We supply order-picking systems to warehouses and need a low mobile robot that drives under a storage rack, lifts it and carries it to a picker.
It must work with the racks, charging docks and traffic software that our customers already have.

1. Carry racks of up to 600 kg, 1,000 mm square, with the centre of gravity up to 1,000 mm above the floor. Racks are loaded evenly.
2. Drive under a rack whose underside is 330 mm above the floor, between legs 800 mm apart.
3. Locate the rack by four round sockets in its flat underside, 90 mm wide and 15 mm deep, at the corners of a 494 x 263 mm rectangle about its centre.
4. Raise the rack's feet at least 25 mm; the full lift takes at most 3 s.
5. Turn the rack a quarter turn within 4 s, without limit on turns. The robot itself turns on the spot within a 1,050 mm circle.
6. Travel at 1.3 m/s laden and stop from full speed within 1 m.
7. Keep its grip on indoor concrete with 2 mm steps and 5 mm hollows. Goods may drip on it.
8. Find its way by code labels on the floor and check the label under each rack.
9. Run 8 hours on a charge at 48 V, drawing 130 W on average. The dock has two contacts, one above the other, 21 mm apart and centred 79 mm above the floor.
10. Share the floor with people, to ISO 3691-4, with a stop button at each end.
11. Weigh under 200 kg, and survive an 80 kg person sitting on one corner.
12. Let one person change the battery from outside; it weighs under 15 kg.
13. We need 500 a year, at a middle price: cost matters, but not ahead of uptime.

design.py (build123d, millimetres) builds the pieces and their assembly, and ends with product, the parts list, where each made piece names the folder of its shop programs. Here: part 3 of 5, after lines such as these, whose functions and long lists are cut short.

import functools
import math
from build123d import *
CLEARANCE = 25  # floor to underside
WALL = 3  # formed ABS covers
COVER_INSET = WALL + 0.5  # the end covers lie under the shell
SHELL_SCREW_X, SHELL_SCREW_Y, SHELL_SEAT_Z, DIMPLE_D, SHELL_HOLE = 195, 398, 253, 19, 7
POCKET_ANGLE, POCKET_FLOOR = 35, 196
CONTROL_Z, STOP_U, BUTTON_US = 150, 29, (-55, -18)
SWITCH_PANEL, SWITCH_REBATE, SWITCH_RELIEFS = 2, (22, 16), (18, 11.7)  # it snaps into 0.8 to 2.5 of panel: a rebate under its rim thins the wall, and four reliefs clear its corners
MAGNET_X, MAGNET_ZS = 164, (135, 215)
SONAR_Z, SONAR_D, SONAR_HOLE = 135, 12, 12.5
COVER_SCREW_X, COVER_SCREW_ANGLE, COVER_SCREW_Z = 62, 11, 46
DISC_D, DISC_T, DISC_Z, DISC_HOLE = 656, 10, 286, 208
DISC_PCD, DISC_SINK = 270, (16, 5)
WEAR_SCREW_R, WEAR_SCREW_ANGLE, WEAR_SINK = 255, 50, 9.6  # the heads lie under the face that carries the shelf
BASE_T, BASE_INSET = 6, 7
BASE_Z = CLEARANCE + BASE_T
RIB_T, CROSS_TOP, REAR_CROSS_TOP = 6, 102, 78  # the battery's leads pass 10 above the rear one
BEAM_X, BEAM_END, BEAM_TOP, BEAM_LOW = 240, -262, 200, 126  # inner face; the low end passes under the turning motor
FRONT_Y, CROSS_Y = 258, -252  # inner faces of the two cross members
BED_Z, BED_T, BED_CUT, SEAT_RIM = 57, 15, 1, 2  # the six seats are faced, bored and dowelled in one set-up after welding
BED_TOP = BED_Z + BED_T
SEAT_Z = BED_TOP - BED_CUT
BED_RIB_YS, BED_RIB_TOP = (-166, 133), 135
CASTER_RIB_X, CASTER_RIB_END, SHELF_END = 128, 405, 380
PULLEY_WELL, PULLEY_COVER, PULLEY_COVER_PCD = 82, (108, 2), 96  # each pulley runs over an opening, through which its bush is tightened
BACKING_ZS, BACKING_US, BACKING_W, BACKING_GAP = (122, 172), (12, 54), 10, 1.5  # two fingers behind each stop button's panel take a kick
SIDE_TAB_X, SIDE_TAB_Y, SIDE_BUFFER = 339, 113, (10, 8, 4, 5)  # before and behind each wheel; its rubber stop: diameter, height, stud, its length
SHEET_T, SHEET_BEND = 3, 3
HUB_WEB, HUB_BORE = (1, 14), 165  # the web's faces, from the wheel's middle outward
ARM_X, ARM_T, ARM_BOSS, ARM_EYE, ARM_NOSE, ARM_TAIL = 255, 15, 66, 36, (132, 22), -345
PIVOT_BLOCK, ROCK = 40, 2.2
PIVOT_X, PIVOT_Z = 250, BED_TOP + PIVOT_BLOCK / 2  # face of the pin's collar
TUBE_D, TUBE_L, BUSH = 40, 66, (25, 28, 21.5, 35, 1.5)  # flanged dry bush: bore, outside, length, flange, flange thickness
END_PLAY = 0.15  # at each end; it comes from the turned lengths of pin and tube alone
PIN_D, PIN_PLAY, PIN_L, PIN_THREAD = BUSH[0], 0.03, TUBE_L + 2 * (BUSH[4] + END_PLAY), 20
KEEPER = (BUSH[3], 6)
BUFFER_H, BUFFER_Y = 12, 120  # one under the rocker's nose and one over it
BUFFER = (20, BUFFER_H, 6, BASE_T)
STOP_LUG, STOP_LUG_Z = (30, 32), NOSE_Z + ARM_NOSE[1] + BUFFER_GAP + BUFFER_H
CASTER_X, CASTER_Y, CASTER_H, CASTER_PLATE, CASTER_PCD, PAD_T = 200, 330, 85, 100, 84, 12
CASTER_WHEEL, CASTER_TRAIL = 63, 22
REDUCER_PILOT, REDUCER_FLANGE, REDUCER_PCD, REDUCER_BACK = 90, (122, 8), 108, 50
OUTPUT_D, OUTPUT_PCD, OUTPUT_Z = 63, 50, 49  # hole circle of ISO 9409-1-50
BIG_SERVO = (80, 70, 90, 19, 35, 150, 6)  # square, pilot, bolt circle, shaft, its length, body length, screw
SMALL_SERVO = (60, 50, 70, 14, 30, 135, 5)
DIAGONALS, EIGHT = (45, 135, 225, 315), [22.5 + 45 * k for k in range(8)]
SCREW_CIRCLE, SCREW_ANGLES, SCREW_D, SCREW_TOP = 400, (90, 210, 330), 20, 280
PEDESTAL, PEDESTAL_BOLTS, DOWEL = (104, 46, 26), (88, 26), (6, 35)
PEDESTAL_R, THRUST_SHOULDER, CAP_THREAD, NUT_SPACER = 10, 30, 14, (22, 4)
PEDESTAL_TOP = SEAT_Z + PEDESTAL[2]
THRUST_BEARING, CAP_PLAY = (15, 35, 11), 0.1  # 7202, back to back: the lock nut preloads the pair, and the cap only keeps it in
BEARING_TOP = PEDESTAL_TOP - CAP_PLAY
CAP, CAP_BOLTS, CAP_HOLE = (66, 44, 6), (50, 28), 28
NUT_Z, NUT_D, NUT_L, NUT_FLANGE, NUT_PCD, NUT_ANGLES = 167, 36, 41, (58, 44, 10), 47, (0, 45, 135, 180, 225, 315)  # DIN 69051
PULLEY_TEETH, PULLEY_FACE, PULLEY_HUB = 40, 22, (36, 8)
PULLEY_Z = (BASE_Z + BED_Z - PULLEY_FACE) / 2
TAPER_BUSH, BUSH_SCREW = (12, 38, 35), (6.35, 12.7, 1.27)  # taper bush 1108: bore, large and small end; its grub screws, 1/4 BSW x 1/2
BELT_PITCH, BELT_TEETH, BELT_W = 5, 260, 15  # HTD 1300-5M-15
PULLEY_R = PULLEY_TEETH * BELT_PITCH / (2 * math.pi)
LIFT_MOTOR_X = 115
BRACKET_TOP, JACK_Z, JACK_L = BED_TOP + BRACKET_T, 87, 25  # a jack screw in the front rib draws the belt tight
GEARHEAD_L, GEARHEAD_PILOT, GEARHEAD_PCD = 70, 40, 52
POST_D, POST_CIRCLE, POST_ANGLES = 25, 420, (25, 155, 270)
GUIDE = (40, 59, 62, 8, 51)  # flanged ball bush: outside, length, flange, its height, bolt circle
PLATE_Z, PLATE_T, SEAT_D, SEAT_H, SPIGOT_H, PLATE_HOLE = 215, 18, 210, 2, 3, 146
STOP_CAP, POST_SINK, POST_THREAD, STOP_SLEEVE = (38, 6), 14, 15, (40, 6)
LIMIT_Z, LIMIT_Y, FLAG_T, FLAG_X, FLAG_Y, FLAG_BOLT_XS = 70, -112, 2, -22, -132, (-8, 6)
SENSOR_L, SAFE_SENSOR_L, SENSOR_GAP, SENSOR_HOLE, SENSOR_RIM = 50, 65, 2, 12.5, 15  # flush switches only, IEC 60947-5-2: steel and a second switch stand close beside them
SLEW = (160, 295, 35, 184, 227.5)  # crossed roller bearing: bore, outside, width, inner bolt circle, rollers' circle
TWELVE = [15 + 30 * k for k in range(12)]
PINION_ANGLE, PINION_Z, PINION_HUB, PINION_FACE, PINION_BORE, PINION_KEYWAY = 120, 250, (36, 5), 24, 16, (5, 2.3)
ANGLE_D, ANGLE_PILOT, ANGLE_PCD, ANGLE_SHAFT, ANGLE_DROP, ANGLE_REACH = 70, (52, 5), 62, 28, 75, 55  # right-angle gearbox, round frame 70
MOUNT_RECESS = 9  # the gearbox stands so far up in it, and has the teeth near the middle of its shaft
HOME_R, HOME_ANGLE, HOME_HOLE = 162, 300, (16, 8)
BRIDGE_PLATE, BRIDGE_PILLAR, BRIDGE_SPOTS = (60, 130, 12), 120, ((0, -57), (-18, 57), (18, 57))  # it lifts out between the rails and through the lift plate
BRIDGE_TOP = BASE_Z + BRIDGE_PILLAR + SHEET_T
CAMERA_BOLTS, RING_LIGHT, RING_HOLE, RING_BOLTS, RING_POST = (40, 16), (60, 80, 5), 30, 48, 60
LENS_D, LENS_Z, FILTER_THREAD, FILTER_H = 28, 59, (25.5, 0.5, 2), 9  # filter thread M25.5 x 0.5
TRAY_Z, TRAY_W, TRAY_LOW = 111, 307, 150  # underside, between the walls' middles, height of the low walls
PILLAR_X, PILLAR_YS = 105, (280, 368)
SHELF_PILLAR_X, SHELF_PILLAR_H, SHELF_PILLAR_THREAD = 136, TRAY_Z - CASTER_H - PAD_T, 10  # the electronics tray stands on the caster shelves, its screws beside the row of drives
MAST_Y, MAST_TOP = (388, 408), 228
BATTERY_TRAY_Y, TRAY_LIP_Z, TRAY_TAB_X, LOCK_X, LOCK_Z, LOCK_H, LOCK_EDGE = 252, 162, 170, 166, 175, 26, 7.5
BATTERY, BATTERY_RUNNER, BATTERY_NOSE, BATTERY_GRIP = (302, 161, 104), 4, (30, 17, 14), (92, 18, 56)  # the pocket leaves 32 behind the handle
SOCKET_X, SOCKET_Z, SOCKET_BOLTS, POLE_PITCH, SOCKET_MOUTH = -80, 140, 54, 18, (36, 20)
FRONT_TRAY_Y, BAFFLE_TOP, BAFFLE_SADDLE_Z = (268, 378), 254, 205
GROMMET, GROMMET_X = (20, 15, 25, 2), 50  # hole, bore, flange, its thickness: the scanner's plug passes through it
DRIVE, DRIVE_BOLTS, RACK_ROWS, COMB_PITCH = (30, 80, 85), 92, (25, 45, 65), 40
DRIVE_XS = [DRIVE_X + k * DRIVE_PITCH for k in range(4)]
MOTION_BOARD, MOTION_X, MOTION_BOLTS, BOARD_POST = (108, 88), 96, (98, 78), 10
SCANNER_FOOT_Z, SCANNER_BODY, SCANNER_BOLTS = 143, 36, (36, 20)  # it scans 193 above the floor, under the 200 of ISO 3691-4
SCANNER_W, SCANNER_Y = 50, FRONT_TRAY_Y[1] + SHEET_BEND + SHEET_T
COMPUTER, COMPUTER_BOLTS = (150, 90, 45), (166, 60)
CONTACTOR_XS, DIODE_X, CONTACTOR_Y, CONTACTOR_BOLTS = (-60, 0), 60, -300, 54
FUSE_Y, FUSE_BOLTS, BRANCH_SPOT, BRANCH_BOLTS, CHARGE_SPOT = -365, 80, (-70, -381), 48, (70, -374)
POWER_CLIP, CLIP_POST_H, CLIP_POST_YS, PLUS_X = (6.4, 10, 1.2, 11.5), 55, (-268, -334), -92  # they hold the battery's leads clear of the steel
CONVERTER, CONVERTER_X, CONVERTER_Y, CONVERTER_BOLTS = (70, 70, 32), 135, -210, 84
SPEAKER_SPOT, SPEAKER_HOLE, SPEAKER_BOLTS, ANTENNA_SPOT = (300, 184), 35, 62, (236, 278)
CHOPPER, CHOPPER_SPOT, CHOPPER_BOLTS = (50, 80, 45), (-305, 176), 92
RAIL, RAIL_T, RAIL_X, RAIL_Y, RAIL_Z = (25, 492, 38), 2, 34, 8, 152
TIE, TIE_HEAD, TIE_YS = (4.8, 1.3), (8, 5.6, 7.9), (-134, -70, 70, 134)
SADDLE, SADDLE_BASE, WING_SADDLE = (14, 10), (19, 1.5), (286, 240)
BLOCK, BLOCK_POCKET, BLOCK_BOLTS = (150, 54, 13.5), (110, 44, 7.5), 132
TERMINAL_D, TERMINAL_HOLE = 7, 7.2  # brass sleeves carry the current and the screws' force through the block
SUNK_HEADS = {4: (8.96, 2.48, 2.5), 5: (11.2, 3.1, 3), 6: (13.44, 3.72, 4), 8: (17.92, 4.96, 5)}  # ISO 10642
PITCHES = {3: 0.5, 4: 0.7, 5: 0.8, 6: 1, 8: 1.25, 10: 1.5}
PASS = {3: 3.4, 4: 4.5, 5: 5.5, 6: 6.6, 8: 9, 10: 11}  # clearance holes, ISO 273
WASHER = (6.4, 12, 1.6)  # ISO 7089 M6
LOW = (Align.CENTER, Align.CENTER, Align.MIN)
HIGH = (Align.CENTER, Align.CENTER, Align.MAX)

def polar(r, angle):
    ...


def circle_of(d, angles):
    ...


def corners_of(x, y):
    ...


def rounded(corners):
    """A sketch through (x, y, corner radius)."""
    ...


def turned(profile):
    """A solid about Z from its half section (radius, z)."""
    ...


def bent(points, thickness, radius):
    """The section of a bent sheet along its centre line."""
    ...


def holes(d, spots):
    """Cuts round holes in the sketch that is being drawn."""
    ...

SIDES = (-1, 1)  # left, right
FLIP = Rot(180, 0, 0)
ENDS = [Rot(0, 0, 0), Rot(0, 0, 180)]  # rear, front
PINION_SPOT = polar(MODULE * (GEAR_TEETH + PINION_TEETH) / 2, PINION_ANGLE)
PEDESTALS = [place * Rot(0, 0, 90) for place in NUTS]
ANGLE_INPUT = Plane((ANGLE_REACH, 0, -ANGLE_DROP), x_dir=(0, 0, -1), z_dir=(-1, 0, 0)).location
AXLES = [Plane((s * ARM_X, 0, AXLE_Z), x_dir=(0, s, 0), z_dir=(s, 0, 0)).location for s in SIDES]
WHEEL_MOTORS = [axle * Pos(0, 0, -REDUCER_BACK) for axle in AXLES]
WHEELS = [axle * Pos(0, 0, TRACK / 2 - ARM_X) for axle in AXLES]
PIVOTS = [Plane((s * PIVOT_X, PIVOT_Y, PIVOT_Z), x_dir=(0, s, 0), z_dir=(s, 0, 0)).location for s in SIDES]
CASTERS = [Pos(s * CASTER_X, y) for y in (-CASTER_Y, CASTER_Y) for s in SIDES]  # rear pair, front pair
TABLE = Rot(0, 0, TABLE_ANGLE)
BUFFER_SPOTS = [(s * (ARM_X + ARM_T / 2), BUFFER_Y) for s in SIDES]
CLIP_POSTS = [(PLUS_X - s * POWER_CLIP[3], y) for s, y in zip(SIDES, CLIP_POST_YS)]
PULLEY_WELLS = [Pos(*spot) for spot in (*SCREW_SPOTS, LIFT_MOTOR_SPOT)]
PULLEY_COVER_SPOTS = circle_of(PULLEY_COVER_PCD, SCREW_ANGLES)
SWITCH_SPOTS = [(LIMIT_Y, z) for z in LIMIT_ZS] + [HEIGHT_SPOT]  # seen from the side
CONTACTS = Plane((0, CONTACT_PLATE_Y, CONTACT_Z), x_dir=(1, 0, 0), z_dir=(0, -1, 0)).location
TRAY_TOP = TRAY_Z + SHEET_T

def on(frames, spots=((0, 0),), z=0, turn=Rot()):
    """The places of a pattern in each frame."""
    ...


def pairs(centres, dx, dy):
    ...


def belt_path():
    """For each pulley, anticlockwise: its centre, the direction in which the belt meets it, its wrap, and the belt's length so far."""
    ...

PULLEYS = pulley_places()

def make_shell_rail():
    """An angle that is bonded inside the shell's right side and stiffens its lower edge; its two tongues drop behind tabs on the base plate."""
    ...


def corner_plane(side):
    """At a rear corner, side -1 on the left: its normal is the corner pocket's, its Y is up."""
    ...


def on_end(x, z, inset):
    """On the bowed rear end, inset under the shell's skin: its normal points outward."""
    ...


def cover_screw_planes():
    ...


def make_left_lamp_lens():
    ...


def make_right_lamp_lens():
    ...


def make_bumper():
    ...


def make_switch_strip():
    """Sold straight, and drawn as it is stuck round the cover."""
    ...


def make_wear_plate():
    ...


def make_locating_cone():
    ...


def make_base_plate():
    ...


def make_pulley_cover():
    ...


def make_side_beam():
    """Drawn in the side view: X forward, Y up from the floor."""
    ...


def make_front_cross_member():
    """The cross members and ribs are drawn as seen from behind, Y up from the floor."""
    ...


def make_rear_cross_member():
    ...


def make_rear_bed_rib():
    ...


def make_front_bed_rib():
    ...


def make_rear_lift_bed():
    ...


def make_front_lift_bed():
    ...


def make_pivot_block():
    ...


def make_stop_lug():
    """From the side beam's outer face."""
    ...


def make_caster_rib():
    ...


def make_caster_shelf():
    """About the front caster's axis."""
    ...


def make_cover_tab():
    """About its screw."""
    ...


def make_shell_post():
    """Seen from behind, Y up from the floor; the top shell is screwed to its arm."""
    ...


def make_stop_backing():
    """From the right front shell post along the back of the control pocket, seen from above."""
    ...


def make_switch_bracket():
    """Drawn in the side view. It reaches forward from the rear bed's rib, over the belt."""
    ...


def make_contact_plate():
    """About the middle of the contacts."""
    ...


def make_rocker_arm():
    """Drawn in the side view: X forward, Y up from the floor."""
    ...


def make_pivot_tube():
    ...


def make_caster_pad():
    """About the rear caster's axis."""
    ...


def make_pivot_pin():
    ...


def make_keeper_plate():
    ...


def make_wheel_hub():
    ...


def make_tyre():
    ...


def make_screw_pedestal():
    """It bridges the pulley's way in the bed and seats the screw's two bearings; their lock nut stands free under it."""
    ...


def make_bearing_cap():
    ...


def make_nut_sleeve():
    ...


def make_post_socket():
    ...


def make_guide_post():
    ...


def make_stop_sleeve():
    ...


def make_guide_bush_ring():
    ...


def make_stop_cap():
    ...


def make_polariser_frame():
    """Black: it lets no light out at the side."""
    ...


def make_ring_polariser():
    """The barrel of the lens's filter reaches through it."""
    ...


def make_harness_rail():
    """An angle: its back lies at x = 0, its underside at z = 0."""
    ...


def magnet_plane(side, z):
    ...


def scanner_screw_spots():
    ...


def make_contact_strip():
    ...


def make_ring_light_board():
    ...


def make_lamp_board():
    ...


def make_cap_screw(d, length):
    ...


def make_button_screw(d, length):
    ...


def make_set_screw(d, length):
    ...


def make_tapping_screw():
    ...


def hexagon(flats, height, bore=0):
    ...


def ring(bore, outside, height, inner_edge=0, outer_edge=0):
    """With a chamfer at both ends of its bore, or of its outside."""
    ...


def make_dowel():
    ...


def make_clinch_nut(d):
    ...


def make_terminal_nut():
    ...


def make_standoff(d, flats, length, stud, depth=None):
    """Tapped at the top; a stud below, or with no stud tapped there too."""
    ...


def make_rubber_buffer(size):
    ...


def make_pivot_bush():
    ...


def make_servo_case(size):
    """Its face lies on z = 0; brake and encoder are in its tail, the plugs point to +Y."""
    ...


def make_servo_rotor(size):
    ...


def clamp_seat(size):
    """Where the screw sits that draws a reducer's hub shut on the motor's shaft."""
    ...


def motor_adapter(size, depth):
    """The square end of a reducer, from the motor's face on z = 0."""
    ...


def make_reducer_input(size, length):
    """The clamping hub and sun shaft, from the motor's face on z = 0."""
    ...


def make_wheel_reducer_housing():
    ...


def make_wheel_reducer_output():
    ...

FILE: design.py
def make_lift_reducer_housing():
    """Its output face lies on z = 0."""
    with BuildPart() as housing:
        Cylinder(SMALL_SERVO[0] / 2, GEARHEAD_L - 22, align=HIGH)
        Cylinder(GEARHEAD_PILOT / 2, 3, align=LOW)
        with Locations((0, 0, -GEARHEAD_L)):
            add(motor_adapter(SMALL_SERVO, 22))
        Cylinder(SMALL_SERVO[3] + 0.05, 2 * GEARHEAD_L, mode=Mode.SUBTRACT)
        with Locations(circle_of(GEARHEAD_PCD, DIAGONALS)):
            Cylinder(5 / 2, 11, align=HIGH, mode=Mode.SUBTRACT)
    return housing.part


def keyed_shaft(profile, d, key, z0, z1):
    """A shaft as sold with its DIN 6885 key, which faces +X."""
    with BuildPart(mode=Mode.PRIVATE) as shaft:
        add(turned(profile))
        with BuildSketch(Plane.YZ):
            with Locations((0, (z0 + z1) / 2)):
                SlotOverall(z1 - z0, key - 0.02, rotation=90)
        extrude(amount=d / 2 + 0.4 * key)
    return shaft.part


def make_lift_reducer_output():
    """Stands on its tip, at the pulley's underside."""
    r, seat, top = SMALL_SERVO[3] / 2 - 0.005, PULLEY_FACE + PULLEY_HUB[1], BRACKET_TOP - PULLEY_Z + 30
    return keyed_shaft([(0, 0), (r - 0.5, 0), (r, 0.5), (r, seat), (SMALL_SERVO[3], seat), (SMALL_SERVO[3], top), (0, top)], SMALL_SERVO[3], 5, 3, seat - 1)


def make_turn_reducer_housing():
    """Hangs from its output face on z = 0; the motor stands out along +X."""
    with BuildPart() as housing:
        Cylinder(ANGLE_D / 2, ANGLE_DROP, align=HIGH)
        Cylinder(ANGLE_PILOT[0] / 2, ANGLE_PILOT[1], align=LOW)
        with Locations(circle_of(ANGLE_PCD, DIAGONALS)):
            Cylinder(5 / 2, 12, align=HIGH, mode=Mode.SUBTRACT)
        with Locations((0, 0, -ANGLE_DROP)):
            Box(ANGLE_D + 1, ANGLE_D + 1, ANGLE_D + 1)
        with Locations(ANGLE_INPUT):
            add(motor_adapter(SMALL_SERVO, ANGLE_REACH - ANGLE_D / 2))
            Cylinder(SMALL_SERVO[3] + 0.05, ANGLE_REACH, align=LOW, mode=Mode.SUBTRACT)
        with Locations((0, 0, -ANGLE_DROP - 15)):
            Cylinder(SMALL_SERVO[3] + 0.05, 2 * ANGLE_DROP, align=LOW, mode=Mode.SUBTRACT)
    return housing.part


def make_turn_reducer_output():
    """From the pinion's shoulder on z = 0."""
    r, length, foot = PINION_BORE / 2 - 0.005, ANGLE_SHAFT, PLATE_Z + PLATE_T + MOUNT_RECESS - PINION_Z - ANGLE_DROP - 14.8
    with BuildPart() as shaft:
        add(keyed_shaft([(0, foot), (SMALL_SERVO[3], foot), (SMALL_SERVO[3], 0), (r, 0), (r, length - 0.5), (r - 0.5, length), (0, length)], PINION_BORE, 5, 1, length - 2))
        with Locations((0, 0, length)):
            Hole(5 / 2, 12.5)  # centre thread M5, DIN 332
    return shaft.part


# ================================================================ Bought: screws, bearings, belt and casters
def make_ball_screw():
    """From the shoulder that stands on its bearings. A key in its top holds it against the lock nut, and runs the nut up to the lift plate while its pulley is still loose."""
    r, journal, top = SCREW_D / 2, THRUST_BEARING[0] / 2, SCREW_TOP - BEARING_TOP
    foot, seat = PULLEY_Z - BEARING_TOP, PULLEY_Z + PULLEY_FACE - BEARING_TOP
    with BuildPart() as screw:
        add(turned([(0, foot), (5.5, foot), (5.995, foot + 0.5), (5.995, seat), (journal - 0.5, seat), (journal, seat + 0.5), (journal, 0), (r, 0), (r, top - 1), (r - 1, top), (0, top)]))
        with BuildSketch(Plane.XY.offset(top)):
            RegularPolygon(6 / 2, 6, major_radius=False)
        extrude(amount=-6, mode=Mode.SUBTRACT)
    return screw.part


def make_ball_nut():
    """From the seat of its flange."""
    flange, flats, t = NUT_FLANGE
    with BuildPart() as nut:
        with BuildSketch():
            Circle(flange / 2)
            Rectangle(flange, flats, mode=Mode.INTERSECT)
            holes(PASS[6], circle_of(NUT_PCD, NUT_ANGLES))
        extrude(amount=-t)
        Cylinder(NUT_D / 2, NUT_L, align=LOW)
        chamfer(nut.edges().sort_by(Axis.Z)[-1], 0.8)
        Hole(SCREW_D / 2 + 0.05)
    return nut.part


def make_thrust_bearing_ring(outer):
    bore, outside, width = THRUST_BEARING
    middle = (bore + outside) / 2
    return ring(middle + 0.1, outside, width, outer_edge=0.6) if outer else ring(bore, middle - 0.1, width, inner_edge=0.6)


def make_lock_nut():
    with BuildPart() as nut:
        add(turned([(7.5, 0), (12.5, 0), (12.5, 7), (10.5, 8), (7.5, 8)]))
        with PolarLocations(12.5, 4):
            Box(4, 4, 20, mode=Mode.SUBTRACT)
    return nut.part


def pulley_rim():
    """HTD 5M with two flanges; one groove faces +X."""
    tip_r = PULLEY_R - 0.57
    with BuildPart(mode=Mode.PRIVATE) as rim:
        with BuildSketch():
            Circle(tip_r)
            with PolarLocations(tip_r, PULLEY_TEETH):
                SlotOverall(4.4, 3.2, mode=Mode.SUBTRACT)
        extrude(amount=PULLEY_FACE)
        with Locations((0, 0, 0), (0, 0, PULLEY_FACE - 1.5)):
            Cylinder(tip_r + 2.2, 1.5, align=LOW)
    return rim.part


def make_motor_pulley():
    """Keyway and set screw face +X."""
    bore, key = SMALL_SERVO[3], 5
    with BuildPart() as pulley:
        add(pulley_rim())
        Cylinder(PULLEY_HUB[0] / 2, PULLEY_FACE + PULLEY_HUB[1], align=LOW)
        with Locations((0, 0, PULLEY_FACE + PULLEY_HUB[1])):
            CounterSinkHole(bore / 2, bore / 2 + 0.4, counter_sink_angle=90)
        Box(bore / 2 + 0.45 * key, key, 100, align=(Align.MIN, Align.CENTER, Align.CENTER), mode=Mode.SUBTRACT)
        with Locations(Plane.YZ), Locations((0, PULLEY_FACE + PULLEY_HUB[1] / 2)):
            Cylinder(4 / 2, PULLEY_HUB[0], align=LOW, mode=Mode.SUBTRACT)
    return pulley.part


def bush_screw_spots():
    """Half in the pulley, where they are threaded, and half in the bush, on whose floor they press."""
    return pairs([(0, 0)], sum(TAPER_BUSH[1:]) / 2, 0)


def make_screw_pulley():
    _, large, small = TAPER_BUSH
    with BuildPart() as pulley:
        add(pulley_rim())
        Cone(large / 2, small / 2, PULLEY_FACE, align=LOW, mode=Mode.SUBTRACT)
        with Locations(bush_screw_spots()):
            Cylinder(BUSH_SCREW[0] / 2, PULLEY_FACE, align=LOW, mode=Mode.SUBTRACT)
    return pulley.part


def make_taper_bush():
    """Slit; drawn into its pulley, it grips the screw at any angle with 28 N m, where the lift asks 2."""
    bore, large, small = TAPER_BUSH
    with BuildPart() as bush:
        Cone(large / 2, small / 2, PULLEY_FACE, align=LOW)
        Hole(bore / 2)
        Box(1.5, large, PULLEY_FACE, align=(Align.CENTER, Align.MIN, Align.MIN), mode=Mode.SUBTRACT)
        with Locations(bush_screw_spots()):
            Cylinder(BUSH_SCREW[0] / 2, BUSH_SCREW[1], align=LOW, mode=Mode.SUBTRACT)
    return bush.part


def belt_point(s, out):
    """The point that lies s along the belt and so far outside its pitch line."""
    centre, meets, wrap, start = [leg for leg in belt_path() if leg[3] <= s % (BELT_TEETH * BELT_PITCH)][-1]
    s = s % (BELT_TEETH * BELT_PITCH) - start
    angle = meets + min(math.degrees(s / PULLEY_R), wrap)
    return Vector(centre) + Vector(polar(PULLEY_R + out, angle)) + Vector(polar(max(s - PULLEY_R * math.radians(wrap), 0), angle + 90))


def make_lift_belt():
    tooth = [(-1.5, -0.55), (-0.7, -2.4), (0.7, -2.4), (1.5, -0.55)]
    path, back = belt_path(), []
    for (centre, meets, wrap, _), (after, *_) in zip(path, path[1:] + path[:1]):
        arc = [Vector(centre) + Vector(polar(PULLEY_R + 1.17, meets + wrap * f)) for f in (0, 0.5, 1)]
        back += [Edge.make_three_point_arc(*arc), Edge.make_line(arc[-1], arc[-1] + Vector(after) - Vector(centre))]
    teeth = Wire.make_polygon([belt_point(k * BELT_PITCH + along, out) for k in range(BELT_TEETH) for along, out in tooth])
    return Solid.extrude(Face(Wire(back), [teeth]), (0, 0, BELT_W))


def make_guide_bush():
    """Hangs from the face of its flange on z = 0."""
    outside, length, flange, t, circle = GUIDE
    with BuildPart() as bush:
        Cylinder(outside / 2, length, align=HIGH)
        Cylinder(flange / 2, t, align=HIGH)
        Hole(POST_D / 2 + 0.015)
        with Locations(Pos(0, 0, -t) * FLIP), Locations(circle_of(circle, DIAGONALS)):
            CounterBoreHole(PASS[5] / 2, 9 / 2, 5.1, t)
    return bush.part


def make_slewing_bearing_inner_ring():
    bore, _, width, circle, rollers = SLEW
    with BuildPart() as inner:
        add(ring(bore, rollers - 0.1, width, inner_edge=1))
        with Locations(circle_of(circle, TWELVE)):
            Cylinder(10 / 2, width, align=LOW, mode=Mode.SUBTRACT)
    return inner.part


def make_slewing_bearing_outer_ring():
    _, outside, width, _, rollers = SLEW
    with BuildPart() as outer:
        add(ring(rollers + 0.1, outside, width, outer_edge=1))
        with Locations(FLIP), Locations(circle_of(DISC_PCD, TWELVE)):
            CounterBoreHole(PASS[10] / 2, 17.5 / 2, 10.8, width)
    return outer.part


def make_caster_plate():
    with BuildPart() as plate:
        with BuildSketch(Plane.XY.offset(CASTER_H)):
            Circle(CASTER_PLATE / 2)
            holes(8, circle_of(CASTER_PCD, DIAGONALS))
            holes(40.1, [(0, 0)])
        extrude(amount=-10)
    return plate.part


def make_caster_fork():
    r = CASTER_WHEEL / 2
    with BuildPart() as fork:
        add(turned([(0, CASTER_H - 19), (35, CASTER_H - 19), (35, CASTER_H - 10.05), (20, CASTER_H - 10.05), (20, CASTER_H - 1), (0, CASTER_H - 1)]))
        with BuildSketch(Plane.YZ):
            add(rounded([(-28, CASTER_H - 18, 0), (33, CASTER_H - 18, 0), (CASTER_TRAIL + 14, r - 14, 12), (CASTER_TRAIL - 14, r - 14, 12)]))
            holes(12.1, [(CASTER_TRAIL, r)])
        extrude(amount=5.5, both=True)
    return fork.part


def make_caster_wheels():
    r = CASTER_WHEEL / 2
    half = [(0, 26), (r - 10, 26), (r - 9, 28), (r - 2, 28), (r, 26), (r, 8), (r - 2, 6), (6, 6)]
    return turned(half + [(x, -z) for x, z in half[::-1]])


# ================================================================ Bought: electrics
def eared_box(size, ears, spots, screw):
    """A housing on a foot 3 thick with screw holes."""
    with BuildPart(mode=Mode.PRIVATE) as box:
        Box(*size, align=LOW)
        fillet(box.edges().filter_by(Axis.Z), 2)
        with BuildSketch():
            RectangleRounded(*ears, 3)
            holes(PASS[screw], spots)
        extrude(amount=3)
    return box.part


def finned(box, size, count):
    """Grooves between the cooling fins on a housing's top."""
    with BuildPart(mode=Mode.PRIVATE) as cooled:
        add(box)
        with Locations((0, 0, size[2])), GridLocations(size[0] / (count + 1), 0, count, 1):
            Box(size[0] / (count + 1) / 2, size[1] * 0.6, 6, align=HIGH, mode=Mode.SUBTRACT)
    return cooled.part


def make_rack_unit(size):
    """A servo drive or the safety controller, with its sockets at the -Y end."""
    with BuildPart() as unit:
        add(eared_box(size, (size[0], DRIVE_BOLTS + 12), pairs([(0, 0)], 0, DRIVE_BOLTS), 4))
        with Locations([(0, -size[1] / 2, z) for z in RACK_ROWS]):
            Box(size[0] - 6, 2, 12)
    return unit.part


def make_bus_comb():
    """Plugs on to a row of sockets in the drives' tops: one for the supply, one for the controls."""
    with BuildPart() as comb:
        with Locations(((DRIVE_XS[0] + DRIVE_XS[-1]) / 2, 0)):
            Box(DRIVE_XS[-1] - DRIVE_XS[0] + 24, 24, 12, align=LOW)
        with Locations([(x, 0) for x in DRIVE_XS]):
            Box(12.04, 16, 6, align=HIGH)
    return comb.part


def make_servo_drive():
    with BuildPart() as drive:
        add(make_rack_unit(DRIVE))
        with Locations((0, 0, DRIVE[2])), GridLocations(0, COMB_PITCH, 1, 2):
            Box(12, 16, 6, align=HIGH, mode=Mode.SUBTRACT)
    return drive.part


def make_computer():
    return finned(eared_box(COMPUTER, (COMPUTER_BOLTS[0] + 14, COMPUTER[1]), corners_of(*COMPUTER_BOLTS), 4), COMPUTER, 13)


def make_converter():
    return finned(eared_box(CONVERTER, (CONVERTER_BOLTS + 12, 24), pairs([(0, 0)], CONVERTER_BOLTS, 0), 4), CONVERTER, 7)


def make_contactor():
    with BuildPart() as contactor:
        with BuildSketch():
            SlotOverall(CONTACTOR_BOLTS + 16, 16, rotation=90)
            holes(PASS[5], pairs([(0, 0)], 0, CONTACTOR_BOLTS))
        extrude(amount=3)
        Cylinder(20, 41, align=LOW)
        with Locations((0, 0, 41)), GridLocations(0, 22, 1, 2):
            Cylinder(5, 6, align=LOW)
    return contactor.part


def make_charge_diode():
    size = (40, 40, 28)
    with BuildPart() as diode:
        add(eared_box(size, (16, CONTACTOR_BOLTS + 14), pairs([(0, 0)], 0, CONTACTOR_BOLTS), 5))
        with Locations((0, 0, size[2])), GridLocations(0, 22, 1, 2):
            Cylinder(5, 6, align=LOW)
    return diode.part


def make_brake_chopper():
    return finned(eared_box(CHOPPER, (24, CHOPPER_BOLTS + 12), pairs([(0, 0)], 0, CHOPPER_BOLTS), 4), CHOPPER, 5)


def make_branch_fuse():
    with BuildPart() as holder:
        add(eared_box((18, 36, 22), (18, BRANCH_BOLTS + 12), pairs([(0, 0)], 0, BRANCH_BOLTS), 4))
        with Locations((0, 0, 22)), GridLocations(0, 22, 1, 2):
            Cylinder(4, 5, align=LOW)
    return holder.part


def make_fuse_holder():
    with BuildPart() as holder:
        add(eared_box((66, 24, 26), (FUSE_BOLTS + 14, 24), pairs([(0, 0)], FUSE_BOLTS, 0), 5))
        with Locations((0, 0, 26)), GridLocations(44, 0, 2, 1):
            Cylinder(5, 5, align=LOW)
    return holder.part


def make_speaker():
    with BuildPart() as speaker:
        add(eared_box((48, 48, 24), (20, SPEAKER_BOLTS + 12), pairs([(0, 0)], 0, SPEAKER_BOLTS), 4))
        Cone(18, 8, 6, align=LOW, mode=Mode.SUBTRACT)
    return speaker.part


def make_antenna():
    return turned([(0, -8), (3, -8), (3, 0), (7, 0), (7, 14), (5, 18), (4, 98), (2, 100), (0, 100)])

def make_battery():
    """Stands on z = 0 on two runners; its panel with the ears and the grip is at y = 0, its plug at the far end."""
    w, depth, h = BATTERY
    with BuildPart() as battery:
        with Locations((0, depth / 2, BATTERY_RUNNER)):
            Box(w, depth, h, align=LOW)
        fillet(battery.edges().filter_by(Axis.Y), 4)
        with Locations((0, depth / 2 - 4)), GridLocations(w - 30, 0, 2, 1):
            Box(14, depth - 8, BATTERY_RUNNER, align=LOW)
        with BuildSketch(Plane.XZ):
            with Locations((0, LOCK_Z - TRAY_TOP)):
                RectangleRounded(2 * (LOCK_X + PASS[5]), LOCK_H, 3)
                holes(PASS[5], pairs([(0, 0)], 2 * LOCK_X, 0))
        extrude(amount=2)
        with BuildSketch(Plane.XZ.offset(2)):
            with Locations((0, LOCK_Z - TRAY_TOP)):
                RectangleRounded(BATTERY_GRIP[0], BATTERY_GRIP[2], 10)
        extrude(amount=-2 - BATTERY_GRIP[1], mode=Mode.SUBTRACT)
        with BuildSketch(Plane.XY.offset(LOCK_Z - TRAY_TOP)):
            add(bent([(-50, 0), (-50, -17), (50, -17), (50, 0)], 5, 4))
        extrude(amount=6, both=True)
        with Locations((SOCKET_X, depth + BATTERY_NOSE[1] / 2, SOCKET_Z - TRAY_TOP)):
            Box(*BATTERY_NOSE)
        with Locations(Plane.XZ.offset(-depth - BATTERY_NOSE[1])), Locations(pairs([(SOCKET_X, SOCKET_Z - TRAY_TOP)], POLE_PITCH, 0)):
            Cylinder(3, 10, align=LOW, mode=Mode.SUBTRACT)
    return battery.part


def make_battery_socket():
    with BuildPart() as socket:
        add(eared_box((42, 26, 22), (SOCKET_BOLTS + 12, 16), pairs([(0, 0)], SOCKET_BOLTS, 0), 4))
        Box(BATTERY_NOSE[0] + 0.6, BATTERY_NOSE[2] + 0.6, 11, align=LOW, mode=Mode.SUBTRACT)
        with BuildSketch():  # the funnel finds the battery's plug
            Rectangle(*SOCKET_MOUTH)
        extrude(amount=5, taper=35, mode=Mode.SUBTRACT)
        with Locations(pairs([(0, 0)], POLE_PITCH, 0)):
            add(make_battery_pole(), mode=Mode.SUBTRACT)
    return socket.part


def make_battery_pole():
    """A power pin of the socket, with the pad for its cable lugs at the back."""
    with BuildPart() as pole:
        add(turned([(0, 1), (2, 1), (3, 2), (3, 19), (0, 19)]))
        with Locations((0, 0, 19)):
            Box(12, 20, 3, align=LOW)
    return pole.part


def make_camera():
    r, (bore, _, deep) = LENS_D / 2, FILTER_THREAD
    with BuildPart() as camera:
        add(eared_box((29, 29, 33), (CAMERA_BOLTS[0] + 9, 29), corners_of(*CAMERA_BOLTS), 3))
        add(turned([(0, 33), (12, 33), (12, 38), (r, 38), (r, LENS_Z), (bore / 2, LENS_Z), (bore / 2, LENS_Z - deep - 1), (0, LENS_Z - deep - 1)]))
    return camera.part


def make_lens_filter():
    r, (thread, _, deep) = LENS_D / 2, FILTER_THREAD
    return turned([(0, 4), (r - 3, 4), (r - 3, -deep), (thread / 2, -deep), (thread / 2, 0), (r, 0), (r, FILTER_H), (r - 1.5, FILTER_H), (r - 1.5, 6), (0, 6)])


def make_window(size):
    with BuildPart() as window:
        Cylinder(size[0] / 2, size[1], align=HIGH)
    return window.part


def make_scanner():
    """Stands on z = 0, its back at y = 0."""
    with BuildPart() as scanner:
        with Locations((0, SCANNER_W / 2)):
            Box(SCANNER_W, SCANNER_W, SCANNER_BODY, align=LOW)
            fillet(scanner.edges().filter_by(Axis.Z), 3)
            add(turned([(r, SCANNER_BODY + z) for r, z in ((0, 0), (22, 0), (20, 28), (22, 28), (22, 33), (20, 35), (0, 35))]))
        with BuildSketch(Plane.XZ):
            with Locations([(x, z - SCANNER_FOOT_Z) for x, z in scanner_screw_spots()]):
                Circle(3 / 2)
        extrude(amount=-7, mode=Mode.SUBTRACT)
    return scanner.part


def make_sonar():
    return turned([(0, -24), (SONAR_D / 2 + 0.2, -24), (SONAR_D / 2 + 0.2, 0), (SONAR_D / 2 + 1.5, 0), (SONAR_D / 2 + 1.2, 0.8), (0, 0.8)])


def make_inductive_switch(length):
    """Senses at z = 0."""
    return turned([(0, -length), (5, -length), (6, 1 - length), (6, -0.5), (5.5, 0), (0, 0)])


def make_stop_body():
    """The stop button's parts lie about the panel's front."""
    return turned([(0, -13), (11, -13), (11, 0), (14.75, 0), (14.75, 9), (13.75, 10), (9.1, 10), (9.1, 3), (0, 3)])


def make_stop_head():
    with BuildPart() as head:
        with BuildSketch(Plane.XZ):
            with BuildLine():
                Polyline((0, 32), (0, 8), (9, 8), (9, 18), (19, 18), (20, 19), (20, 26))
                TangentArc((0, 32), (17, 29), tangent=(1, 0))
                RadiusArc((17, 29), (20, 26), 4)
            make_face()
        revolve(axis=Axis.Z)
    return head.part


def make_stop_nut():
    with BuildPart() as nut:
        add(ring(22, 29, 6))
        with PolarLocations(14.5, 12):
            Cylinder(1.4, 12, mode=Mode.SUBTRACT)
    return nut.part


def make_stop_contacts():
    with BuildPart() as contacts:
        with Locations((0, 0, -13)):
            Box(29.5, 29.5, 6, align=HIGH)
            with GridLocations(10, 0, 2, 1):
                Box(9.7, 38, 32, align=HIGH)
    return contacts.part


def make_push_button_body():
    return turned([(0, -26), (7, -26), (7, -15), (8, -15), (8, 0), (9, 0), (9, 1.2), (8.2, 2), (6.1, 2), (6.1, -3), (0, -3)])


def make_push_button_cap():
    return turned([(0, -0.5), (6, -0.5), (6, 2), (5.7, 2.3), (0, 2.3)])


def make_main_switch():
    """Its leads are soldered and sleeved, and leave sideways, clear of the rear caster."""
    with BuildPart() as switch:
        Box(21, 15, 2, align=LOW)
        Box(19.2, 12.9, 12, align=HIGH)
        fillet(switch.edges().filter_by(Axis.Z), 1)
        with BuildSketch(Plane.XZ):
            Polygon((-8, 2), (8, 2), (8, 5), (0, 3), (-8, 2.6), align=None)
            for s in SIDES:  # the barbs behind the panel
                Polygon(*[(s * x, z) for x, z in ((9, -SWITCH_PANEL - 0.05), (9, -9), (9.6, -9), (10.2, -SWITCH_PANEL - 0.05))][::s], align=None)
        extrude(amount=5, both=True)
        with Locations((0, 0, -12)), GridLocations(7, 0, 2, 1):
            Box(0.8, 4.8, 4, align=HIGH)
    return switch.part


def make_door_magnet():
    return turned([(0, 0), (6, 0), (6, 3), (0, 3)])


# ================================================================ Bought: what holds the wiring
def make_cable_tie(bundle, head):
    """Drawn shut round a bundle (x, y, corner radius); its head lies on the bundle's upper side, at x = head."""
    width, t = TIE
    with BuildPart() as tie:
        with BuildSketch():
            offset(rounded(bundle), t, mode=Mode.ADD)
            add(rounded(bundle), mode=Mode.SUBTRACT)
        extrude(amount=width / 2, both=True)
        with Locations((head, max(y for _, y, _ in bundle))):
            Box(*TIE_HEAD, align=(Align.CENTER, Align.MIN, Align.CENTER))
    return tie.part


def make_rail_tie():
    width, _, height = RAIL
    return make_cable_tie([(0, 0, 2 * RAIL_T), (width, 0, 0), (width, height, 6), (0, height, 0)], width / 2)


def make_lead_clip(size, screw):
    """About its screw; the leads run along X."""
    bore, width, t, reach = size
    with BuildPart() as clip:
        with BuildSketch(Plane.YZ):
            with Locations((reach, bore / 2 + t)):
                Circle(bore / 2 + t)
            Polygon((-width / 2, 0), (reach, 0), (reach, 2 * t), (-width / 2, 2 * t), align=None)
            holes(bore, [(reach, bore / 2 + t)])
        extrude(amount=width / 2, both=True)
        Hole(screw / 2 + 0.2)
    return clip.part


def make_wire_saddle():
    """Stuck on z = 0; the wires run along X."""
    (width, height), (base, t) = SADDLE, SADDLE_BASE
    with BuildPart() as saddle:
        Box(base, base, t, align=LOW)
        with BuildSketch(Plane.YZ):
            with Locations((0, t + height / 2)):
                RectangleRounded(width + 2 * t, height + 2 * t, 3)
                RectangleRounded(width, height, 3 - t, mode=Mode.SUBTRACT)
        extrude(amount=2.5, both=True)
    return saddle.part


def make_grommet():
    """In a sheet that lies under z = 0."""
    hole, bore, flange, t = GROMMET
    with BuildPart() as grommet:
        with Locations((0, 0, t / 2), (0, 0, -SHEET_T - t / 2)):
            Cylinder(flange / 2, t)
        fillet(grommet.edges(), 0.4 * t)
        Cylinder(hole / 2, SHEET_T, align=HIGH)
        Hole(bore / 2)
        fillet(grommet.edges().filter_by(GeomType.CIRCLE).filter_by(lambda e: abs(e.radius - bore / 2) < 0.01), 0.2 * t)
    return grommet.part


# ================================================================ The robot
def copies(name, *numbers):
    """The names of a piece's copies: single numbers, or ranges of them."""
    return [f"{name}-{n}" for entry in numbers for n in ([entry] if isinstance(entry, int) else entry)]


def first(name, count):
    return copies(name, range(1, count + 1))


def share(name, k, size):
    """The copies that belong to unit number k, which has so many of them."""
    return copies(name, range((k - 1) * size + 1, k * size + 1))


def put(names, way=None, travel=40):
    step = {"put": [names] if isinstance(names, str) else names}
    return step if way is None else {**step, "from": [round(c, 4) for c in way], "travel": travel}


def group(name, *steps):
    return {"group": name, "steps": list(steps)}


def made(folder, material, finish):
    return {"folder": folder, "material": material, "finish": finish}


def bought(name, material, finish, grams, threads=(), **more):
    return {"bought": name, "material": material, "finish": finish, "grams": grams, **({"threads": list(threads)} if threads else {}), **more}


def thread(male, d, z0, z1, spots=((0, 0),), pitch=None, frame=Location()):
    point = lambda spot, z: [round(c, 3) for c in (frame * Pos(*spot, z)).position]
    return [{"male": male, "d": d, "pitch": pitch or PITCHES[d], "from": point(spot, z0), "to": point(spot, z1)} for spot in spots]


def hinge(name, on_body, place, **more):
    return {"name": name, "type": "hinge", "on": on_body, "moves": name, "at": list(place.position), "axis": normal(place), **more}


def normal(place):
    return [round(c, 6) for c in place.z_axis.direction]


def against(way):
    return [-c for c in way]


def terminal(place, out, reach=0, beyond=None):
    """A cable's end, the way it leaves there, and how far it runs straight if that way is askew. beyond: (body, corners) past a loop that hangs free."""
    return Vector(place.position if isinstance(place, Location) else place), Vector(out), reach, beyond


def laid(body, corners, d):
    """Points along a run of cable whose corners are bent to three and a half diameters."""
    corners, radius = [Vector(c) for c in corners], 2 * math.ceil(1.75 * d)
    corners = corners[:1] + [b for a, b in zip(corners, corners[1:]) if (b - a).length > 1.5]
    ways = [(b - a).normalized() for a, b in zip(corners, corners[1:])]
    points = [(corners[0], ways[0])]
    for corner, a, b in zip(corners[1:], ways, ways[1:]):
        half = math.radians(a.get_angle(b)) / 2
        if half > 0.05:
            lead = radius * math.tan(half)
            points += [(corner - a * lead, a), (corner + (b - a).normalized() * (radius / math.cos(half) - radius), (a + b).normalized()), (corner + b * lead, b)]
    points = points[:1] + [q for p, q in zip(points, points[1:]) if min((q[0] - p[0]).length, (q[0] - corners[-1]).length) > 2] + [(corners[-1], ways[-1])]
    return [[body, [round(c, 2) for c in point], [round(c, 3) for c in way]] for point, way in points]


def cable(d, colour, start, end, way=""):
    """way lists the moves between the terminals: y262 runs along Y to 262, a bare letter to where the end lies, and y230,z170 slantwise."""
    corners, last = [start[0], start[0] + start[1] * start[2]], end[0] + end[1] * end[2]
    for move in way.split():
        goals = {part[0]: part[1:] for part in move.split(",")}
        corners.append(Vector([float(goals[axis] or goal) if axis in goals else c for axis, c, goal in zip("xyz", corners[-1], last)]))
    return {"d": d, "finish": f"{colour} rubber", "through": laid("frame", corners + [last, end[0]], d) + (laid(*end[3], d) if end[3] else [])}


if __name__ == "__main__":
    UP, DOWN, AHEAD, ASTERN, RIGHT, LEFT = (0, 0, 1), (0, 0, -1), (0, 1, 0), (0, -1, 0), (1, 0, 0), (-1, 0, 0)
    HERE = [Location()]
    NUT_H = 4  # thin nuts of the inductive switches
    SIDE_VIEW = Plane.YZ.location
    OVER = [Pos(0, 0, PAD_T) * Rot(0, 180, 0), Location()]  # a left plate is the right one turned over
    ALONG_X = Plane.YZ.location
    CORNERS = [end * corner_plane(side).location for end in ENDS for side in SIDES]
    PANELS = [end * corner_plane(-1).location * Pos(0, CONTROL_Z, POCKET_FLOOR) for end in ENDS]
    STOPS, BUTTONS = on(PANELS, [(STOP_U, 0)]), on(PANELS, [(u, 0) for u in BUTTON_US])
    COVER_SCREWS = [end * plane.location for end in ENDS for plane in cover_screw_planes()]
    MAGNETS = [magnet_plane(side, z).location for side in SIDES for z in MAGNET_ZS]
    SONAR = ENDS[1] * on_end(0, SONAR_Z, COVER_INSET).location
    DISC = TABLE * Pos(0, 0, DISC_Z)
    BRIDGE = [Pos(0, 0, BRIDGE_TOP), Pos(0, 0, BRIDGE_TOP - SHEET_T) * Rot(0, 180, 0)]  # looking up, looking down
    SWITCHES = on([SIDE_VIEW], SWITCH_SPOTS, FLAG_X + FLAG_T / 2 + SENSOR_GAP, FLIP)  # lower limit, upper limit, height
    SWITCH_NUTS = [SIDE_VIEW * Pos(*spot, z) for spot in SWITCH_SPOTS for z in (RIB_T / 2, -RIB_T / 2 - NUT_H)]
    SHELL_POSTS = [end * Pos(0, s * SHELL_SCREW_Y + PAD_T / 2) * Plane.XZ.location for end in ENDS for s in SIDES]  # right rear, right front, left front, left rear
    SIDE_TABS = on(ENDS, pairs([(SIDE_TAB_X, 0)], 0, 2 * SIDE_TAB_Y), COVER_SCREW_Z, ALONG_X)
    POWER_CLIPS = [Pos(*CLIP_POSTS[post], BASE_Z + CLIP_POST_H + 2 * POWER_CLIP[2] * level) * Rot(0, 0, turn) for post, level, turn in ((0, 0, 90), (1, 0, -90), (0, 1, -90))]  # plus, plus, minus
    HOME = [polar(HOME_R, HOME_ANGLE)]
    BAFFLE = Plane.XZ.offset(-FRONT_TRAY_Y[1] - SHEET_BEND).location
    BATTERY_Y = -MAST_Y[1] - SHEET_BEND - SHEET_T
    BATTERY_SOCKET = Plane((SOCKET_X, SHEET_BEND + SHEET_T - BATTERY_TRAY_Y, SOCKET_Z), x_dir=(1, 0, 0), z_dir=AHEAD).location
    REAR_VIEW = Plane.XZ.location
    KEEPERS = [pivot * end for pivot in PIVOTS for end in (Pos(0, 0, BEAM_X - PIVOT_X - PIVOT_BLOCK) * FLIP, Pos(0, 0, PIN_L))]  # inner and outer, left and right
    JACK = Pos(LIFT_MOTOR_X, 0, JACK_Z) * REAR_VIEW
    TUBE_Z = BUSH[4] + END_PLAY
    PLATE_TOP = PLATE_Z + PLATE_T
    HUB_MIDDLE = PULLEY_Z + PULLEY_FACE + PULLEY_HUB[1] / 2
    SUNK, WEAR_SUNK = (POST_SINK - SUNK_HEADS[6][0]) / 2, (WEAR_SINK - SUNK_HEADS[4][0]) / 2  # the screws lie so far under the face
    MOUNT = Pos(*PINION_SPOT, PLATE_TOP)
    PINION_TOP = PINION_HUB[1] + PINION_FACE
    BLOCK_FLOOR = BLOCK[2] - BLOCK_POCKET[2]
    SHELL_SCREWS = corners_of(2 * SHELL_SCREW_X, 2 * SHELL_SCREW_Y)
    LOCKS = pairs([(0, LOCK_Z)], 2 * LOCK_X, 0)
    SADDLES = [Plane(at, x_dir=run, z_dir=out).location for at, run, out in [
        *[((s * (TRAY_W + SHEET_T) / 2, -BATTERY_TRAY_Y - 12, TRAY_LOW - 16), ASTERN, (s, 0, 0)) for s in SIDES],  # on the battery tray
        *[((s * CASTER_X, CASTER_Y, CASTER_H + PAD_T), (s, 0, 0), UP) for s in SIDES],  # on the caster shelves
        *[((s * PILLAR_X, FRONT_TRAY_Y[1] + SHEET_BEND, BAFFLE_SADDLE_Z), (-1, 0, 0), ASTERN) for s in SIDES],  # behind the scanner
        *[((s * WING_SADDLE[0], WING_SADDLE[1], BASE_Z), ASTERN, UP) for s in SIDES]]]  # on the base plate

    side_beam, pivot_block, stop_lug = make_side_beam(), make_pivot_block(), make_stop_lug()
    caster_rib, caster_shelf, cover_tab = make_caster_rib(), make_caster_shelf(), make_cover_tab()
    rocker_arm, pivot_tube, caster_pad, pivot_pin, keeper_plate = make_rocker_arm(), make_pivot_tube(), make_caster_pad(), make_pivot_pin(), make_keeper_plate()
    wheel_hub, tyre, pivot_bush, rubber_buffer = make_wheel_hub(), make_tyre(), make_pivot_bush(), make_rubber_buffer(BUFFER)
    wheel_housing, wheel_output, wheel_input = make_wheel_reducer_housing(), make_wheel_reducer_output(), make_reducer_input(BIG_SERVO, REDUCER_BACK - 9.4)
    big_case, big_rotor = make_servo_case(BIG_SERVO), make_servo_rotor(BIG_SERVO)
    caster_plate, caster_fork, caster_wheels = make_caster_plate(), make_caster_fork(), make_caster_wheels()
    screw_pedestal, bearing_cap, nut_sleeve, ball_screw, ball_nut = make_screw_pedestal(), make_bearing_cap(), make_nut_sleeve(), make_ball_screw(), make_ball_nut()
    outer_ring, inner_ring, lock_nut, screw_pulley = make_thrust_bearing_ring(True), make_thrust_bearing_ring(False), make_lock_nut(), make_screw_pulley()
    taper_bush, pulley_cover, bridge_pillar, clip_post = make_taper_bush(), make_pulley_cover(), make_standoff(6, 10, BRIDGE_PILLAR, BASE_T), make_standoff(5, 8, CLIP_POST_H, BASE_T)
    shell_post, stop_backing, shell_rail, side_buffer = make_shell_post(), make_stop_backing(), make_shell_rail(), make_rubber_buffer(SIDE_BUFFER)
    polariser_frame, ring_polariser, lens_filter, power_clip = make_polariser_frame(), make_ring_polariser(), make_lens_filter(), make_lead_clip(POWER_CLIP, 5)
    post_socket, guide_post, stop_sleeve, stop_cap, guide_bush = make_post_socket(), make_guide_post(), make_stop_sleeve(), make_stop_cap(), make_guide_bush()
    guide_bush_ring, dowel, nut_spacer = make_guide_bush_ring(), make_dowel(), ring(THRUST_BEARING[0] + 0.1, *NUT_SPACER)
    bumper_moulding, switch_strip, bus_comb = make_bumper(), make_switch_strip(), make_bus_comb()
    wear_plate, locating_cone, contact_strip = make_wear_plate(), make_locating_cone(), make_contact_strip()
    left_lamp_lens, right_lamp_lens, lamp_board, ring_light_board = make_left_lamp_lens(), make_right_lamp_lens(), make_lamp_board(), make_ring_light_board()
    pillar, board_post = make_standoff(6, 10, TRAY_Z - BASE_Z, BASE_T), make_standoff(3, 5.5, BOARD_POST, 6)
    shelf_pillar = make_standoff(6, 10, SHELF_PILLAR_H, BASE_T, SHELF_PILLAR_THREAD)
    upper_post, lower_post = make_standoff(4, 7, RING_POST, 8), make_standoff(4, 7, RING_POST, 0)
    camera, servo_drive, contactor, converter, antenna = make_camera(), make_servo_drive(), make_contactor(), make_converter(), make_antenna()
    inductive_switch, switch_nut, terminal_nut, door_magnet, tapping_screw = make_inductive_switch(SENSOR_L), hexagon(17, NUT_H, 12), make_terminal_nut(), make_door_magnet(), make_tapping_screw()
    battery_pole, terminal_sleeve, terminal_washer = make_battery_pole(), ring(4.3, TERMINAL_D, BLOCK_FLOOR), ring(4.3, 12, 1)
    washer, small_clinch_nut, large_clinch_nut = ring(*WASHER), make_clinch_nut(4), make_clinch_nut(5)
    harness_rail, rail_pillar, rail_tie, wire_saddle = make_harness_rail(), make_standoff(6, 10, RAIL_Z - BED_TOP, BASE_T), make_rail_tie(), make_wire_saddle()
    stop_body, stop_head, stop_nut, stop_contacts = make_stop_body(), make_stop_head(), make_stop_nut(), make_stop_contacts()
    button_body, button_cap, button_nut = make_push_button_body(), make_push_button_cap(), hexagon(18, 3, 16)

    assembly = Compound(children=[
        Pos(0, 0, CLEARANCE) * make_base_plate(),  # Base plate-1
        *[Pos(x, 0) * SIDE_VIEW * side_beam for x in (-BEAM_X - RIB_T, BEAM_X)],  # Side beam
        Pos(0, CROSS_Y) * REAR_VIEW * make_rear_cross_member(),  # Rear cross member-1
        Pos(0, FRONT_Y + RIB_T) * REAR_VIEW * make_front_cross_member(),  # Front cross member-1
        Pos(0, 0, BED_Z) * make_rear_lift_bed(),  # Rear lift bed-1
        Pos(0, 0, BED_Z) * make_front_lift_bed(),  # Front lift bed-1
        Pos(0, BED_RIB_YS[0] + RIB_T / 2) * REAR_VIEW * make_rear_bed_rib(),  # Rear bed rib-1
        Pos(0, BED_RIB_YS[1] + RIB_T / 2) * REAR_VIEW * make_front_bed_rib(),  # Front bed rib-1
        *[place * pivot_block for place in on(PIVOTS, z=BEAM_X - PIVOT_X - PIVOT_BLOCK)],  # Pivot block
        *[Pos(side * (BEAM_X + RIB_T), BUFFER_Y, STOP_LUG_Z) * end * stop_lug for side, end in zip(SIDES, ENDS[::-1])],  # Stop lug
        *[Pos(x, 0) * SIDE_VIEW * caster_rib for x in (-CASTER_RIB_X, CASTER_RIB_X - RIB_T)],  # Caster rib
        *[place * Pos(0, 0, CASTER_H) * over * caster_shelf for place, over in zip(CASTERS[2:], OVER)],  # Caster shelf
        *[place * Pos(0, 0, -WALL - gap) * cover_tab for place, gap in zip(COVER_SCREWS, 2 * (0.06, 0.06, 0.24, 0.24))],  # Cover tab
        CONTACTS * make_contact_plate(),  # Contact plate-1
        *[place * cover_tab for place in SIDE_TABS],  # Side tab
        *[place * shell_post for place in SHELL_POSTS],  # Shell post
        *[end * Pos(0, 0, z) * stop_backing for end in ENDS for z in BACKING_ZS],  # Stop backing
        Pos(-RIB_T / 2, 0) * SIDE_VIEW * make_switch_bracket(),  # Switch bracket-1
        *[Pos(*spot) * end * rubber_buffer for spot in BUFFER_SPOTS for end in (Pos(0, 0, BASE_Z), Pos(0, 0, STOP_LUG_Z) * FLIP)],  # Rubber buffer

        *[Pos(x, 0) * SIDE_VIEW * rocker_arm for x in (-ARM_X - ARM_T, ARM_X)],  # Rocker arm
        *[place * pivot_tube for place in on(PIVOTS, z=TUBE_Z)],  # Pivot tube
        *[place * Pos(0, 0, CASTER_H) * over * caster_pad for place, over in zip(CASTERS[:2], OVER)],  # Caster pad
        *[pivot * end * pivot_bush for pivot in PIVOTS for end in (Pos(0, 0, TUBE_Z) * FLIP, Pos(0, 0, TUBE_Z + TUBE_L))],  # Pivot bush
        *[place * pivot_pin for place in PIVOTS],  # Pivot pin
        *[place * keeper_plate for place in KEEPERS],  # Keeper plate
        *[place * make_cap_screw(8, 20) for place in on(KEEPERS, z=KEEPER[1])],  # Keeper screw
        *[place * wheel_housing for place in AXLES],  # Wheel reducer housing
        *[place * wheel_output for place in AXLES],  # Wheel reducer output
        *[place * wheel_input for place in WHEEL_MOTORS],  # Wheel reducer input
        *[place * make_cap_screw(6, 20) for place in on(AXLES, circle_of(REDUCER_PCD, EIGHT), -REDUCER_FLANGE[1], FLIP)],  # Wheel reducer screw
        *[place * big_case for place in WHEEL_MOTORS],  # Wheel motor case
        *[place * big_rotor for place in WHEEL_MOTORS],  # Wheel motor rotor
        *[place * make_cap_screw(6, 20) for place in on(WHEEL_MOTORS, circle_of(BIG_SERVO[2], DIAGONALS), -8, FLIP)],  # Wheel motor screw
        *[place * clamp_seat(BIG_SERVO) * make_cap_screw(5, 12) for place in WHEEL_MOTORS],  # Wheel clamp screw
        *[place * wheel_hub for place in WHEELS],  # Wheel hub
        *[place * tyre for place in WHEELS],  # Tyre
        *[place * make_cap_screw(6, 20) for place in on(WHEELS, circle_of(OUTPUT_PCD, EIGHT), HUB_WEB[1])],  # Wheel screw
        *[place * caster_plate for place in CASTERS],  # Caster plate
        *[place * caster_fork for place in CASTERS],  # Caster fork
        *[place * caster_wheels for place in on(CASTERS, [(0, CASTER_TRAIL)], CASTER_WHEEL / 2, ALONG_X)],  # Caster wheels
        *[place * make_button_screw(8, 20) for place in on(CASTERS, circle_of(CASTER_PCD, DIAGONALS), CASTER_H + PAD_T)],  # Caster screw

        *[place * screw_pedestal for place in on(PEDESTALS, z=SEAT_Z)],  # Screw pedestal
        *[place * dowel for place in on(PEDESTALS, pairs([(0, 0)], PEDESTAL_BOLTS[0], 0), PEDESTAL_TOP - DOWEL[1])],  # Pedestal dowel
        *[place * make_cap_screw(6, 35) for place in on(PEDESTALS, corners_of(*PEDESTAL_BOLTS), PEDESTAL_TOP)],  # Pedestal screw
        *[place * Pos(0, 0, BEARING_TOP - n * THRUST_BEARING[2]) * outer_ring for place in PEDESTALS for n in (2, 1)],  # Screw bearing outer ring
        *[place * Pos(0, 0, BEARING_TOP - n * THRUST_BEARING[2]) * inner_ring for place in PEDESTALS for n in (2, 1)],  # Screw bearing inner ring
        *[place * bearing_cap for place in on(PEDESTALS, z=PEDESTAL_TOP)],  # Bearing cap
        *[place * make_cap_screw(5, 16) for place in on(PEDESTALS, corners_of(*CAP_BOLTS), PEDESTAL_TOP + CAP[2])],  # Bearing cap screw
        *[place * ball_screw for place in on(PULLEYS[:3], z=BEARING_TOP)],  # Ball screw
        *[place * nut_spacer for place in on(PULLEYS[:3], z=BEARING_TOP - 2 * THRUST_BEARING[2], turn=FLIP)],  # Bearing spacer
        *[place * lock_nut for place in on(PULLEYS[:3], z=BEARING_TOP - 2 * THRUST_BEARING[2] - NUT_SPACER[1], turn=FLIP)],  # Lock nut
        *[place * screw_pulley for place in on(PULLEYS[:3], z=PULLEY_Z)],  # Screw pulley
        *[place * taper_bush for place in on(PULLEYS[:3], z=PULLEY_Z)],  # Taper bush
        *[place * make_set_screw(*BUSH_SCREW[:2]) for place in on(PULLEYS[:3], bush_screw_spots(), PULLEY_Z, FLIP)],  # Screw pulley set screw
        *[place * pulley_cover for place in on(PULLEY_WELLS, z=CLEARANCE)],  # Pulley cover
        *[place * make_button_screw(4, 8) for place in on(PULLEY_WELLS, PULLEY_COVER_SPOTS, CLEARANCE - PULLEY_COVER[1], FLIP)],  # Pulley cover screw
